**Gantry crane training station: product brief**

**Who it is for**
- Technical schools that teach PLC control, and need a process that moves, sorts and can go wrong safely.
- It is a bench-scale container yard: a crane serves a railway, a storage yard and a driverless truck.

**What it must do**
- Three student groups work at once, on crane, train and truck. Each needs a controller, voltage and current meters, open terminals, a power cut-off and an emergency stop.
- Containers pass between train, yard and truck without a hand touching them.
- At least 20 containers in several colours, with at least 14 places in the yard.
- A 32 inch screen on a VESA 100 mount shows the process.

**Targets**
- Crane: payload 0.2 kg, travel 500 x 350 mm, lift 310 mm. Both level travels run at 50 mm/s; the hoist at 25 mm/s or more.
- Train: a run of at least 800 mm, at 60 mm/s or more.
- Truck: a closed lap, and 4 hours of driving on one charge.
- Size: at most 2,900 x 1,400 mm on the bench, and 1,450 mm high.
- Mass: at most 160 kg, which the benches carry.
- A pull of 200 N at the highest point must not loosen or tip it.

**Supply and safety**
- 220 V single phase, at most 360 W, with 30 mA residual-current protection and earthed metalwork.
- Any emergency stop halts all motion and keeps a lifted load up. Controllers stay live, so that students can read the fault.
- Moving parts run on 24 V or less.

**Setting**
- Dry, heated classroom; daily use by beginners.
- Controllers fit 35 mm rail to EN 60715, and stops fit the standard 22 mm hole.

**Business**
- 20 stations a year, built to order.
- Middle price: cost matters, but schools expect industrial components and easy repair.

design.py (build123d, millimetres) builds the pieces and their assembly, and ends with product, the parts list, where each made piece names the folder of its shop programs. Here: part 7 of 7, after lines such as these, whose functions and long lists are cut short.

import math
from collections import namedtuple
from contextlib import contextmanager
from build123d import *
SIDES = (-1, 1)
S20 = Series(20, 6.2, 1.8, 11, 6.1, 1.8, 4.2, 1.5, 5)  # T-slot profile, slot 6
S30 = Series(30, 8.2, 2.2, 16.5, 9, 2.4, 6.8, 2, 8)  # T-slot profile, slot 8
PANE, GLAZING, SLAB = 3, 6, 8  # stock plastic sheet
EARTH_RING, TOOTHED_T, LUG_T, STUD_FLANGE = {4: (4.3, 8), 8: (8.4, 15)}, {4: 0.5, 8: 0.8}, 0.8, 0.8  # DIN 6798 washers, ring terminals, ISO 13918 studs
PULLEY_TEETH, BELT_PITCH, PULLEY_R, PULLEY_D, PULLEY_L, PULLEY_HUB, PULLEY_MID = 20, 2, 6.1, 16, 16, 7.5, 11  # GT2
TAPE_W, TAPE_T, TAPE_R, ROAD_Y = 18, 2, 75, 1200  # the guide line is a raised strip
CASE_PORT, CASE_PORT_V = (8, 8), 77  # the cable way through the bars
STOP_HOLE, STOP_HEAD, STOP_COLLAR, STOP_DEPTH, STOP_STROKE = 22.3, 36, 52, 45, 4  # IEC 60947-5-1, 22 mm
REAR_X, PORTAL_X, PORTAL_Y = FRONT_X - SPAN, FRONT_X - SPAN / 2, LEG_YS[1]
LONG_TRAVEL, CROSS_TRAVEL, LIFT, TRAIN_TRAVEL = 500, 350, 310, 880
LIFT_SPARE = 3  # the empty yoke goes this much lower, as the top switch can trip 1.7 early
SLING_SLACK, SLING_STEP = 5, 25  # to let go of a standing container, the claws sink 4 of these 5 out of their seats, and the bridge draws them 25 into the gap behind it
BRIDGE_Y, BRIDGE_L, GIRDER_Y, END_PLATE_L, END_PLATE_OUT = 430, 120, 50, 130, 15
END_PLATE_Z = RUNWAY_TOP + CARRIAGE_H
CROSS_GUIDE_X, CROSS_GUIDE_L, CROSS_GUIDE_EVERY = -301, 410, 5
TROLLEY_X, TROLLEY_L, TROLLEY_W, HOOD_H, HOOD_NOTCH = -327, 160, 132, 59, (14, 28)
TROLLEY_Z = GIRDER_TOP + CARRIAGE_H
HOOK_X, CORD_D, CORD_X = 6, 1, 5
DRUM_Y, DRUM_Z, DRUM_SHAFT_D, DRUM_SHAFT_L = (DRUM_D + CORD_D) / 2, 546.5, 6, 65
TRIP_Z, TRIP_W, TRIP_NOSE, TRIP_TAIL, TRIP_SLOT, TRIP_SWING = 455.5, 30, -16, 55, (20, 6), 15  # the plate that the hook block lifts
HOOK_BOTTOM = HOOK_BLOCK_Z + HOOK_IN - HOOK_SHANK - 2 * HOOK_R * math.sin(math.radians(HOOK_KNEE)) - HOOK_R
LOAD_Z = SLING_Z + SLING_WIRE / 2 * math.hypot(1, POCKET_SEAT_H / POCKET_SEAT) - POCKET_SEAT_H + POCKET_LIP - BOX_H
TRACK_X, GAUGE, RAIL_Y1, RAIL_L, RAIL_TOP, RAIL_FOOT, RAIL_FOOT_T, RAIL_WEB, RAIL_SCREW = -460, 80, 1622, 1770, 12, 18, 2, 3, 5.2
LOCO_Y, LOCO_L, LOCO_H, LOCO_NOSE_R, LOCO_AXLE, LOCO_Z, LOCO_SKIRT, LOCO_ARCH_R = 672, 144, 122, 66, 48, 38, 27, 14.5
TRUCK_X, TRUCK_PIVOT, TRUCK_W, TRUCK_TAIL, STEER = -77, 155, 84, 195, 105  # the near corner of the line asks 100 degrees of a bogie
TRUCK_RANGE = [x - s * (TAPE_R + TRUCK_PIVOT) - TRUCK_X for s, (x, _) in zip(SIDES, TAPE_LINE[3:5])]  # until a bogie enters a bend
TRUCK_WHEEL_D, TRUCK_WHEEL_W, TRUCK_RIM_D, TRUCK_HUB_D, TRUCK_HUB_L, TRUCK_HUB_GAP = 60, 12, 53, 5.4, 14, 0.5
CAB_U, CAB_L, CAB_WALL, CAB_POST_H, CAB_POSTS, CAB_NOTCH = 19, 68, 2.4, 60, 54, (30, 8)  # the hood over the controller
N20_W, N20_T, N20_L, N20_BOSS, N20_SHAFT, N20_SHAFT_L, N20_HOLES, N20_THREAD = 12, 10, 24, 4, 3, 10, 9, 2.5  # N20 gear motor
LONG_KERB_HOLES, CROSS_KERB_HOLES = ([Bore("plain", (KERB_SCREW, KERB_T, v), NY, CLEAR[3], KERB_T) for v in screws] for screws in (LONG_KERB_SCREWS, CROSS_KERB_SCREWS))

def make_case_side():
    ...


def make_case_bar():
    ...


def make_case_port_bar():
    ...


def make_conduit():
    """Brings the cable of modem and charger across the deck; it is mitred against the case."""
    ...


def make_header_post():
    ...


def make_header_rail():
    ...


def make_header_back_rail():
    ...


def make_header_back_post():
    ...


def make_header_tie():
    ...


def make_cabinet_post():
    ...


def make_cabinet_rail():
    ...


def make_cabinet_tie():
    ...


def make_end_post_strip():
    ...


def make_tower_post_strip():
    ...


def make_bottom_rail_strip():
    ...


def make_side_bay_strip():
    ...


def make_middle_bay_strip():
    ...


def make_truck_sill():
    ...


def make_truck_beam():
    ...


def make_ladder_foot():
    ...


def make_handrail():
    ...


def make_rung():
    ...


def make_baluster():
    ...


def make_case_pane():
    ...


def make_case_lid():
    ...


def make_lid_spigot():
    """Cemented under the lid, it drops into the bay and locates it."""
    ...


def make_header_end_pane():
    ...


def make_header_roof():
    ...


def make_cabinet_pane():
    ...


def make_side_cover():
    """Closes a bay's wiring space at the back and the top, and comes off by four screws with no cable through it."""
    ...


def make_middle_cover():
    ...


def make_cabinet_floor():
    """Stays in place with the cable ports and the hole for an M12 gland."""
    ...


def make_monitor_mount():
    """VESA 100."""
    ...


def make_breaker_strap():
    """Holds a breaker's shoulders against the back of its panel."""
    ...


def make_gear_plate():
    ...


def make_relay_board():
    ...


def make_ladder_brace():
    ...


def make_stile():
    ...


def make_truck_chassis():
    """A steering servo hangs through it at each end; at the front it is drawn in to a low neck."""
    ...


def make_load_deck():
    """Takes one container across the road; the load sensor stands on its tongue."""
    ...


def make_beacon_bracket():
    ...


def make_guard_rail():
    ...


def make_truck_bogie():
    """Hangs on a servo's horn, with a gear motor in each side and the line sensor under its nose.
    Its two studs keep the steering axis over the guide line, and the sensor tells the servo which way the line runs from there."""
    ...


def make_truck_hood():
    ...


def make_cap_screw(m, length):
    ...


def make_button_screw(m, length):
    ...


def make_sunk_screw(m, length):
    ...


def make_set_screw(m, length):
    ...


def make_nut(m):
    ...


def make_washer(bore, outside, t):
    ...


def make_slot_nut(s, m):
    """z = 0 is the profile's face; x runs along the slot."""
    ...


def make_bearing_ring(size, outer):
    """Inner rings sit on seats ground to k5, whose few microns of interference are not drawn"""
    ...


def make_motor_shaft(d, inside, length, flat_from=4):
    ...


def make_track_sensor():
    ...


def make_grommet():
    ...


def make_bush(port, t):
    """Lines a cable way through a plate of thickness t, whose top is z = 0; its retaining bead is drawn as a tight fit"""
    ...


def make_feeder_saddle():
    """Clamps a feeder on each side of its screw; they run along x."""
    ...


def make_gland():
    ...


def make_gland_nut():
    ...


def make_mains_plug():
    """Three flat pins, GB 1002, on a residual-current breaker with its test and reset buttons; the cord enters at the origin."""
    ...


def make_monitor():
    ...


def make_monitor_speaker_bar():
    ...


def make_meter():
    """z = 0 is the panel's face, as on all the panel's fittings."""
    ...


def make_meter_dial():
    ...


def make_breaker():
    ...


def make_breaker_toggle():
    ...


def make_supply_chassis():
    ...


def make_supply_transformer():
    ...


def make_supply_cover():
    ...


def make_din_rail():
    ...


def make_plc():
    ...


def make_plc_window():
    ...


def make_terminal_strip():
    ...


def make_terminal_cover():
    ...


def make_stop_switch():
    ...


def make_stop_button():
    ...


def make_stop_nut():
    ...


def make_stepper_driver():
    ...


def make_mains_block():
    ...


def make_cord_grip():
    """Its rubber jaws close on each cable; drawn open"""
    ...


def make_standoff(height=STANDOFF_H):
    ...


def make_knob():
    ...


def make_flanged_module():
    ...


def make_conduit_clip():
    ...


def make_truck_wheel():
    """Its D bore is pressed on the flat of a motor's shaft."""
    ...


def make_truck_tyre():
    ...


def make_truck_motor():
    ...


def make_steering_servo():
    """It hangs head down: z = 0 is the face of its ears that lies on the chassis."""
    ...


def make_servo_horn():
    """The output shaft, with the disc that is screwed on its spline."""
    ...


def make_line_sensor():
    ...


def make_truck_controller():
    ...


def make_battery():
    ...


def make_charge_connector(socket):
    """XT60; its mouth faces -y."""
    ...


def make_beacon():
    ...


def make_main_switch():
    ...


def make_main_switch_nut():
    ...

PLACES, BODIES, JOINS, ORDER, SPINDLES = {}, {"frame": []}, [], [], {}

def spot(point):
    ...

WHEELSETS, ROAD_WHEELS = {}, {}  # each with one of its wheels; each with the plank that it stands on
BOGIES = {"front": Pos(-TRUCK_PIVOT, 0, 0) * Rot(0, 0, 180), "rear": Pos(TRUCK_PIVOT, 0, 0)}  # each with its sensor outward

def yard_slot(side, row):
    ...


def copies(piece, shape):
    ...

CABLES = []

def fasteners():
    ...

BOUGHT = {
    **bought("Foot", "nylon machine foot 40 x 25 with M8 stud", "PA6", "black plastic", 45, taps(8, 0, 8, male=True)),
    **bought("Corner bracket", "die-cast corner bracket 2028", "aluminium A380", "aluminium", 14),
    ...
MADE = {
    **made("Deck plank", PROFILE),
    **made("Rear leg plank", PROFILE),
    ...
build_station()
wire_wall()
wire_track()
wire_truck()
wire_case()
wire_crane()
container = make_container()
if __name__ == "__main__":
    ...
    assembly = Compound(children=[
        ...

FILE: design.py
        *copies("Header rail", make_header_rail()),  # Header rail
        *copies("Header post", make_header_post()),  # Header post
        *copies("Header roof", make_header_roof()),  # Header roof
        *copies("Header end pane", make_header_end_pane()),  # Header end pane
        *copies("Header tie", make_header_tie()),  # Header tie
        *copies("Header back post", make_header_back_post()),  # Header back post
        *copies("Header back rail", make_header_back_rail()),  # Header back rail
        *copies("Bottom rail strip", make_bottom_rail_strip()),  # Bottom rail strip
        *copies("Tower post strip", make_tower_post_strip()),  # Tower post strip
        *copies("End post strip", make_end_post_strip()),  # End post strip
        *copies("Middle bay strip", make_middle_bay_strip()),  # Middle bay strip
        *copies("Side bay strip", make_side_bay_strip()),  # Side bay strip
        *copies("Toothed washer M4", make_washer(*EARTH_RING[4], TOOTHED_T[4])),  # Toothed washer M4
        *copies("Earth lug M4", make_washer(*EARTH_RING[4], LUG_T)),  # Earth lug M4
        *copies("Grommet", make_grommet()),  # Grommet
        *copies("Meter", make_meter()),  # Meter
        *copies("Meter dial", make_meter_dial()),  # Meter dial
        *copies("Breaker", make_breaker()),  # Breaker
        *copies("Breaker toggle", make_breaker_toggle()),  # Breaker toggle
        *copies("Breaker strap", make_breaker_strap()),  # Breaker strap
        *copies("Supply chassis", make_supply_chassis()),  # Supply chassis
        *copies("Supply transformer", make_supply_transformer()),  # Supply transformer
        *copies("Supply cover", make_supply_cover()),  # Supply cover
        *copies("DIN rail", make_din_rail()),  # DIN rail
        *copies("Terminal strip", make_terminal_strip()),  # Terminal strip
        *copies("Terminal cover", make_terminal_cover()),  # Terminal cover
        *copies("PLC", make_plc()),  # PLC
        *copies("PLC window", make_plc_window()),  # PLC window
        *copies("Stop collar", make_washer(STOP_HOLE, STOP_COLLAR, 1)),  # Stop collar
        *copies("Stop switch", make_stop_switch()),  # Stop switch
        *copies("Stop button", make_stop_button()),  # Stop button
        *copies("Stop nut", make_stop_nut()),  # Stop nut
        *copies("Monitor", make_monitor()),  # Monitor
        *copies("Monitor speaker bar", make_monitor_speaker_bar()),  # Monitor speaker bar
        *copies("Monitor mount", make_monitor_mount()),  # Monitor mount
        *copies("Gear plate", make_gear_plate()),  # Gear plate
        *copies("Stepper driver", make_stepper_driver()),  # Stepper driver
        *copies("Cord grip", make_cord_grip()),  # Cord grip
        *copies("Mains block", make_mains_block()),  # Mains block
        *copies("Standoff", make_standoff()),  # Standoff
        *copies("Relay board", make_relay_board()),  # Relay board
        *copies("Cabinet rail", make_cabinet_rail()),  # Cabinet rail
        *copies("Cabinet post", make_cabinet_post()),  # Cabinet post
        *copies("Cabinet tie", make_cabinet_tie()),  # Cabinet tie
        *copies("Cabinet pane", make_cabinet_pane()),  # Cabinet pane
        *copies("Feeder saddle", make_feeder_saddle()),  # Feeder saddle
        *copies("Cabinet floor", make_cabinet_floor()),  # Cabinet floor
        *copies("Mains gland", make_gland()),  # Mains gland
        *copies("Gland nut", make_gland_nut()),  # Gland nut
        *copies("Side cover", make_side_cover()),  # Side cover
        *copies("Middle cover", make_middle_cover()),  # Middle cover
        *copies("Mains plug", make_mains_plug()),  # Mains plug
        *copies("Ladder brace", make_ladder_brace()),  # Ladder brace
        *copies("Stile", make_stile()),  # Stile
        *copies("Rung", make_rung()),  # Rung
        *copies("Baluster", make_baluster()),  # Baluster
        *copies("Handrail", make_handrail()),  # Handrail
        *copies("Ladder foot", make_ladder_foot()),  # Ladder foot
        *copies("Case side", make_case_side()),  # Case side
        *copies("Case bar", make_case_bar()),  # Case bar
        *copies("Case lid", make_case_lid()),  # Case lid
        *copies("Conduit", make_conduit()),  # Conduit
        *copies("Lid spigot", make_lid_spigot()),  # Lid spigot
        *copies("Case pane", make_case_pane()),  # Case pane
        *copies("Case port bar", make_case_port_bar()),  # Case port bar
        *copies("Knob", make_knob()),  # Knob
        *copies("Conduit clip", make_conduit_clip()),  # Conduit clip
        *copies("Charge plug", make_charge_connector(socket=False)),  # Charge plug
        *copies("Charger", make_flanged_module()),  # Charger
        *copies("Radio modem", make_flanged_module()),  # Radio modem
        *copies("Case bush", make_bush(CASE_PORT, S20.cell)),  # Case bush
        *copies("Yellow container", container),  # Yellow container
        *copies("Truck chassis", make_truck_chassis()),  # Truck chassis
        *copies("Truck hood", make_truck_hood()),  # Truck hood
        *copies("Guard rail", make_guard_rail()),  # Guard rail
        *copies("Beacon bracket", make_beacon_bracket()),  # Beacon bracket
        *copies("Load deck", make_load_deck()),  # Load deck
        *copies("Truck beam", make_truck_beam()),  # Truck beam
        *copies("Truck sill", make_truck_sill()),  # Truck sill
        *copies("Truck bogie", make_truck_bogie()),  # Truck bogie
        *copies("Truck wheel", make_truck_wheel()),  # Truck wheel
        *copies("Truck tyre", make_truck_tyre()),  # Truck tyre
        *copies("Hood standoff", make_standoff(CAB_POST_H)),  # Hood standoff
        *copies("Main switch nut", make_main_switch_nut()),  # Main switch nut
        *copies("Main switch", make_main_switch()),  # Main switch
        *copies("Load sensor", make_track_sensor()),  # Load sensor
        *copies("Beacon", make_beacon()),  # Beacon
        *copies("Charge socket", make_charge_connector(socket=True)),  # Charge socket
        *copies("Battery", make_battery()),  # Battery
        *copies("Truck controller", make_truck_controller()),  # Truck controller
        *copies("Line sensor", make_line_sensor()),  # Line sensor
        *copies("Servo horn", make_servo_horn()),  # Servo horn
        *copies("Steering servo", make_steering_servo()),  # Steering servo
        *copies("Truck motor shaft", make_motor_shaft(N20_SHAFT, 7.9, N20_SHAFT_L, 2)),  # Truck motor shaft
        *copies("Truck motor", make_truck_motor()),  # Truck motor
        *copies("Lime container", container),  # Lime container
        *copies("Bearing 624 inner ring", make_bearing_ring(624, outer=False)),  # Bearing 624 inner ring
        *copies("Bearing 624 outer ring", make_bearing_ring(624, outer=True)),  # Bearing 624 outer ring
        *copies("Bearing 626 inner ring", make_bearing_ring(626, outer=False)),  # Bearing 626 inner ring
        *copies("Bearing 626 outer ring", make_bearing_ring(626, outer=True)),  # Bearing 626 outer ring
        *copies("Bearing 698 inner ring", make_bearing_ring(698, outer=False)),  # Bearing 698 inner ring
        *copies("Bearing 698 outer ring", make_bearing_ring(698, outer=True)),  # Bearing 698 outer ring
        *copies("Button screw M3x10", make_button_screw(3, 10)),  # Button screw M3x10
        *copies("Button screw M3x12", make_button_screw(3, 12)),  # Button screw M3x12
        *copies("Button screw M3x16", make_button_screw(3, 16)),  # Button screw M3x16
        *copies("Button screw M3x20", make_button_screw(3, 20)),  # Button screw M3x20
        *copies("Button screw M3x6", make_button_screw(3, 6)),  # Button screw M3x6
        *copies("Button screw M3x8", make_button_screw(3, 8)),  # Button screw M3x8
        *copies("Button screw M4x10", make_button_screw(4, 10)),  # Button screw M4x10
        *copies("Button screw M5x10", make_button_screw(5, 10)),  # Button screw M5x10
        *copies("Button screw M5x6", make_button_screw(5, 6)),  # Button screw M5x6
        *copies("Button screw M5x8", make_button_screw(5, 8)),  # Button screw M5x8
        *copies("Button screw M8x10", make_button_screw(8, 10)),  # Button screw M8x10
        *copies("Button screw M8x20", make_button_screw(8, 20)),  # Button screw M8x20
        *copies("Cap screw M1.6x4", make_cap_screw(1.6, 4)),  # Cap screw M1.6x4
        *copies("Cap screw M3x25", make_cap_screw(3, 25)),  # Cap screw M3x25
        *copies("Cap screw M3x8", make_cap_screw(3, 8)),  # Cap screw M3x8
        *copies("Cap screw M4x10", make_cap_screw(4, 10)),  # Cap screw M4x10
        *copies("Cap screw M5x16", make_cap_screw(5, 16)),  # Cap screw M5x16
        *copies("Cap screw M5x25", make_cap_screw(5, 25)),  # Cap screw M5x25
        *copies("Cap screw M5x30", make_cap_screw(5, 30)),  # Cap screw M5x30
        *copies("Cap screw M5x35", make_cap_screw(5, 35)),  # Cap screw M5x35
        *copies("Cap screw M5x45", make_cap_screw(5, 45)),  # Cap screw M5x45
        *copies("Cap screw M6x130", make_cap_screw(6, 130)),  # Cap screw M6x130
        *copies("Cap screw M6x70", make_cap_screw(6, 70)),  # Cap screw M6x70
        *copies("Cap screw M8x110", make_cap_screw(8, 110)),  # Cap screw M8x110
        *copies("Cap screw M8x40", make_cap_screw(8, 40)),  # Cap screw M8x40
        *copies("Cap screw M8x50", make_cap_screw(8, 50)),  # Cap screw M8x50
        *copies("Countersunk screw M3x6", make_sunk_screw(3, 6)),  # Countersunk screw M3x6
        *copies("Countersunk screw M3x8", make_sunk_screw(3, 8)),  # Countersunk screw M3x8
        *copies("Nut M3", make_nut(3)),  # Nut M3
        *copies("Nut M4", make_nut(4)),  # Nut M4
        *copies("Set screw M3x10", make_set_screw(3, 10)),  # Set screw M3x10
        *copies("Set screw M3x4", make_set_screw(3, 4)),  # Set screw M3x4
        *copies("Set screw M3x6", make_set_screw(3, 6)),  # Set screw M3x6
        *copies("Slot nut 20 M3", make_slot_nut(S20, 3)),  # Slot nut 20 M3
        *copies("Slot nut 20 M5", make_slot_nut(S20, 5)),  # Slot nut 20 M5
        *copies("Slot nut 30 M5", make_slot_nut(S30, 5)),  # Slot nut 30 M5
        *copies("Slot nut 30 M6", make_slot_nut(S30, 6)),  # Slot nut 30 M6
        *copies("Slot nut 30 M8", make_slot_nut(S30, 8)),  # Slot nut 30 M8
    ])

    belt_feed, cord_feed, road_feed = PULLEY_TEETH * BELT_PITCH / 360, math.radians(DRUM_Y), math.radians(TRUCK_WHEEL_D / 2)
    hook_x, hook_low = TROLLEY_X + HOOK_X, round(LOAD_Z + SLING_SLACK)
    slot_x, slot_y = yard_slot(1, 5)
    hook_range = [hook_low - LIFT, hook_low + LIFT_SPARE]
    SPINDLES["drum"]["range"] = [v / cord_feed for v in hook_range]
    product = {
        "name": "Gantry crane training station",
        "yearly": 20,
        "pieces": {**MADE, **BOUGHT, **fasteners()},
        "bodies": BODIES,
        "joins": JOINS,
        "joints": [
            {"name": "bridge", "type": "slide", "on": "frame", "moves": "bridge", "at": spot((PORTAL_X, BRIDGE_Y, END_PLATE_Z)), "axis": [0, 1, 0], "range": [PORTAL_Y - BRIDGE_Y + s * LONG_TRAVEL / 2 for s in SIDES]},
            {"name": "trolley", "type": "slide", "on": "bridge", "moves": "trolley", "at": spot((TROLLEY_X, BRIDGE_Y, TROLLEY_Z)), "axis": [1, 0, 0], "range": [CROSS_GUIDE_X - TROLLEY_X + s * CROSS_TRAVEL / 2 for s in SIDES]},
            {"name": "hoist", "type": "cord", "on": "trolley", "moves": "hook", "at": spot((hook_x + CORD_X, BRIDGE_Y, TROLLEY_Z)), "axis": [0, 0, -1], "range": hook_range},
            {"name": "train", "type": "slide", "on": "frame", "moves": "train", "at": spot((TRACK_X, LOCO_Y, RAIL_TOP)), "axis": [0, 1, 0], "range": [0, TRAIN_TRAVEL], "lifts_off": True},
            {"name": "truck", "type": "slide", "on": "frame", "moves": "truck", "at": spot((TRUCK_X, ROAD_Y, 0)), "axis": [1, 0, 0], "range": TRUCK_RANGE, "lifts_off": True},
            *SPINDLES.values(),
        ],
        "stops": [{"joint": "trip plate", "at": 0, "between": ["Trip plate-1", "Trip lug-1"]}, {"joint": "trip plate", "at": TRIP_SWING, "between": ["Trip plate-1", "Belt hanger-1"]}],
        "followers": [{"joint": "trip plate", "between": ["Trip plate-1", "Hook cheek-1", "Hook cheek-2"], "toward": -1}],
        "couples": [
            {"follows": "cross shaft", "drive": "bridge", "ratio": -1 / belt_feed, "between": ["Shaft pulley-1", "Bridge belt clamp-1"], "belt": "Bridge belt-1"},
            {"follows": "rear idler", "drive": "cross shaft", "between": ["Idler wheel-1", "Shaft pulley-1"], "belt": "Bridge belt-1"},
            {"follows": "front idler", "drive": "cross shaft", "between": ["Idler wheel-2", "Shaft pulley-2"], "belt": "Bridge belt-2"},
            {"follows": "trolley pulley", "drive": "trolley", "ratio": 1 / belt_feed, "between": ["Motor pulley-1", "Trolley belt clamp-1"], "belt": "Trolley belt-1"},
            {"follows": "trolley idler", "drive": "trolley pulley", "between": ["Idler wheel-3", "Motor pulley-1"], "belt": "Trolley belt-1"},
            {"follows": "hoist", "drive": "drum", "ratio": cord_feed, "drum": "Drum-1"},
            *[{"follows": body, "drive": "train", "between": [wheel, "Track rail-2"], "friction": True} for body, wheel in WHEELSETS.items()],
            *[{"follows": body, "drive": "truck", "ratio": 1 / road_feed, "between": rolling, "friction": True} for body, rolling in ROAD_WHEELS.items()],
            {"follows": "train pinion", "drive": "driving axle", "ratio": -1, "between": ["Spur gear-2", "Spur gear-1"]},
        ],
        # Steppers give 0.3 and 0.4 N m on a pitch radius of 6.37. The train pulls what its tyres grip: 7 N on the driving axle, against 1 N of drag.
        # The hoist gives 48 N and 33 mm/s at the hook. It has no separate brake: its self-locking worm holds the load
        # The truck's four motors give 2 N each on the 60 mm wheels, up to the 10 N that the tyres grip; its drive names the first of them
        "drives": [
            {"joint": "bridge", "by": ["Stepper motor-1", "Stepper shaft-1"], "rated": 45, "peak": 60, "speed": 50},
            {"joint": "trolley", "by": ["Stepper motor-2", "Stepper shaft-2"], "rated": 45, "peak": 60, "speed": 50},
            {"joint": "drum", "by": ["Hoist motor-1", "Hoist motor shaft-1"], "rated": 0.6, "peak": 1.2, "speed": 150, "brake": True},
            {"joint": "train", "by": ["Train motor-1", "Train motor shaft-1"], "rated": 4, "peak": 4.5, "speed": 69},
            {"joint": "truck", "by": ["Truck motor-1", "Truck motor shaft-1"], "rated": 8, "peak": 10, "speed": 157},
            *[{"joint": f"{end} bogie", "by": [f"Steering servo-{k}", f"Servo horn-{k}"], "rated": 0.3, "peak": 1, "speed": 350} for k, end in enumerate(BOGIES, 1)],
        ],
        "tools": [{"on": "Hook-1", "at": spot((hook_x, BRIDGE_Y, HOOK_BOTTOM)), "payload_kg": 0.2}],
        "carries": [{"on": ["Hook-1"], "newtons": 5}],
        # Rails. 220 V, 1.7 A: 30 mA breaker in the plug, T6.3 A fuse in the mains block, 1 mm2 feeders, then one 6 A breaker a bay, and 0.75 mm2 to its upper meter and its supply; the middle one also feeds the monitor.
        #   Earth: gear plate, wall, deck, cabinet floor, each panel and each cover have a terminal of their own; supplies and monitor take it from their leads.
        #   24 V, 4.2 A from each supply: voltmeter, ammeter, then its PLC, 0.6 A. The crane bay's also feeds the relay board through a 3.15 A fuse, and from there the sensors, 0.25 A.
        #   Motor 24 V, 2.4 A: through the force-guided relays K1 and K2 in series. Their coils have no feed but the three stop buttons, and no PLC pin lies on that loop.
        #   They hold themselves, so after a stop only the station's "motors on" button brings the motors back. A stop leaves PLCs and sensors live; the crane's PLC reads each relay's rest contact.
        # Bridge stepper, 1.2 A: first driver, 4 mm cable up the far rear leg. Trolley stepper, 1.2 A: second driver, 4 mm cable up the middle rear leg, then the bridge's flat cable.
        # Hoist motor, 0.6 A stalled: relays K3 and K4 and a resettable fuse, by the 5 mm cable and both flat cables, which bring back its encoder, its top switch and the trolley's two limit switches.
        # Train motor, 0.6 A stalled: relays K5 and K6 and a resettable fuse, a 2 mm wire to each rail, then the wipers.
        # The top switch and the train's two end switches drop K7, K8 and K9, which cut that direction whatever the program does; so does a broken wire.
        # The first PLC runs the crane by the board's 20-way plug, and reads the station's "cycle start" button. The middle one runs the train by the 10-way plug, with the end switches and track sensors.
        # The far one reads the road sensor, and starts and stops the truck through the radio modem in the glazed case. RS-485 joins all three and the modem, so the monitor, on the middle one's programming port, commands and shows each.
        # Modem and charger, 0.4 A: from the crane bay's terminal strip, by the 4 mm cable through the conduit.
        # Truck, 7.2 V, 0.8 A running and 4.5 A stalled: battery, its 5 A fuse, main switch, controller. That drives four wheel motors (0.4 A stalled), two servos (1.4 A stalled) and two beacons, and reads both line sensors and the load sensor.
        #   It slows the inner wheels by the steering angle, and stops when a sensor loses the line or the modem's run signal lapses, as it does when a stop button is pressed.
        # Cores that run together are drawn as one cable, and end on the face that has their terminals
        "cables": CABLES,
        "order": ORDER,
        "show": [
            {"move": {"drum": -60 / cord_feed, "bridge": -250, "train": TRAIN_TRAVEL / 2, "truck": TRUCK_RANGE[1]}, "seconds": 1.4},
            {"move": {"trolley": slot_x - hook_x, "bridge": slot_y - BRIDGE_Y, "train": TRAIN_TRAVEL, "truck": TRUCK_RANGE[0]}, "seconds": 1.4},
            {"move": {"drum": (LOAD_Z - PANE) / cord_feed, "front bogie": 10, "rear bogie": -10}, "seconds": 1.2},
            {"move": {"drum": 0, "train": TRAIN_TRAVEL / 2, "front bogie": 0, "rear bogie": 0}, "seconds": 1},
            {"move": {"trolley": 0, "bridge": 0, "train": 0, "truck": 0}, "seconds": 1.4},
        ],
        "spec": {"grams": 130000, "volts": 220, "watts": 360, "mates": [["Monitor mount-1", "VESA 100"], ["Motor plate-1", "NEMA 17"], ["Motor end plate-1", "NEMA 17"]]},
    }
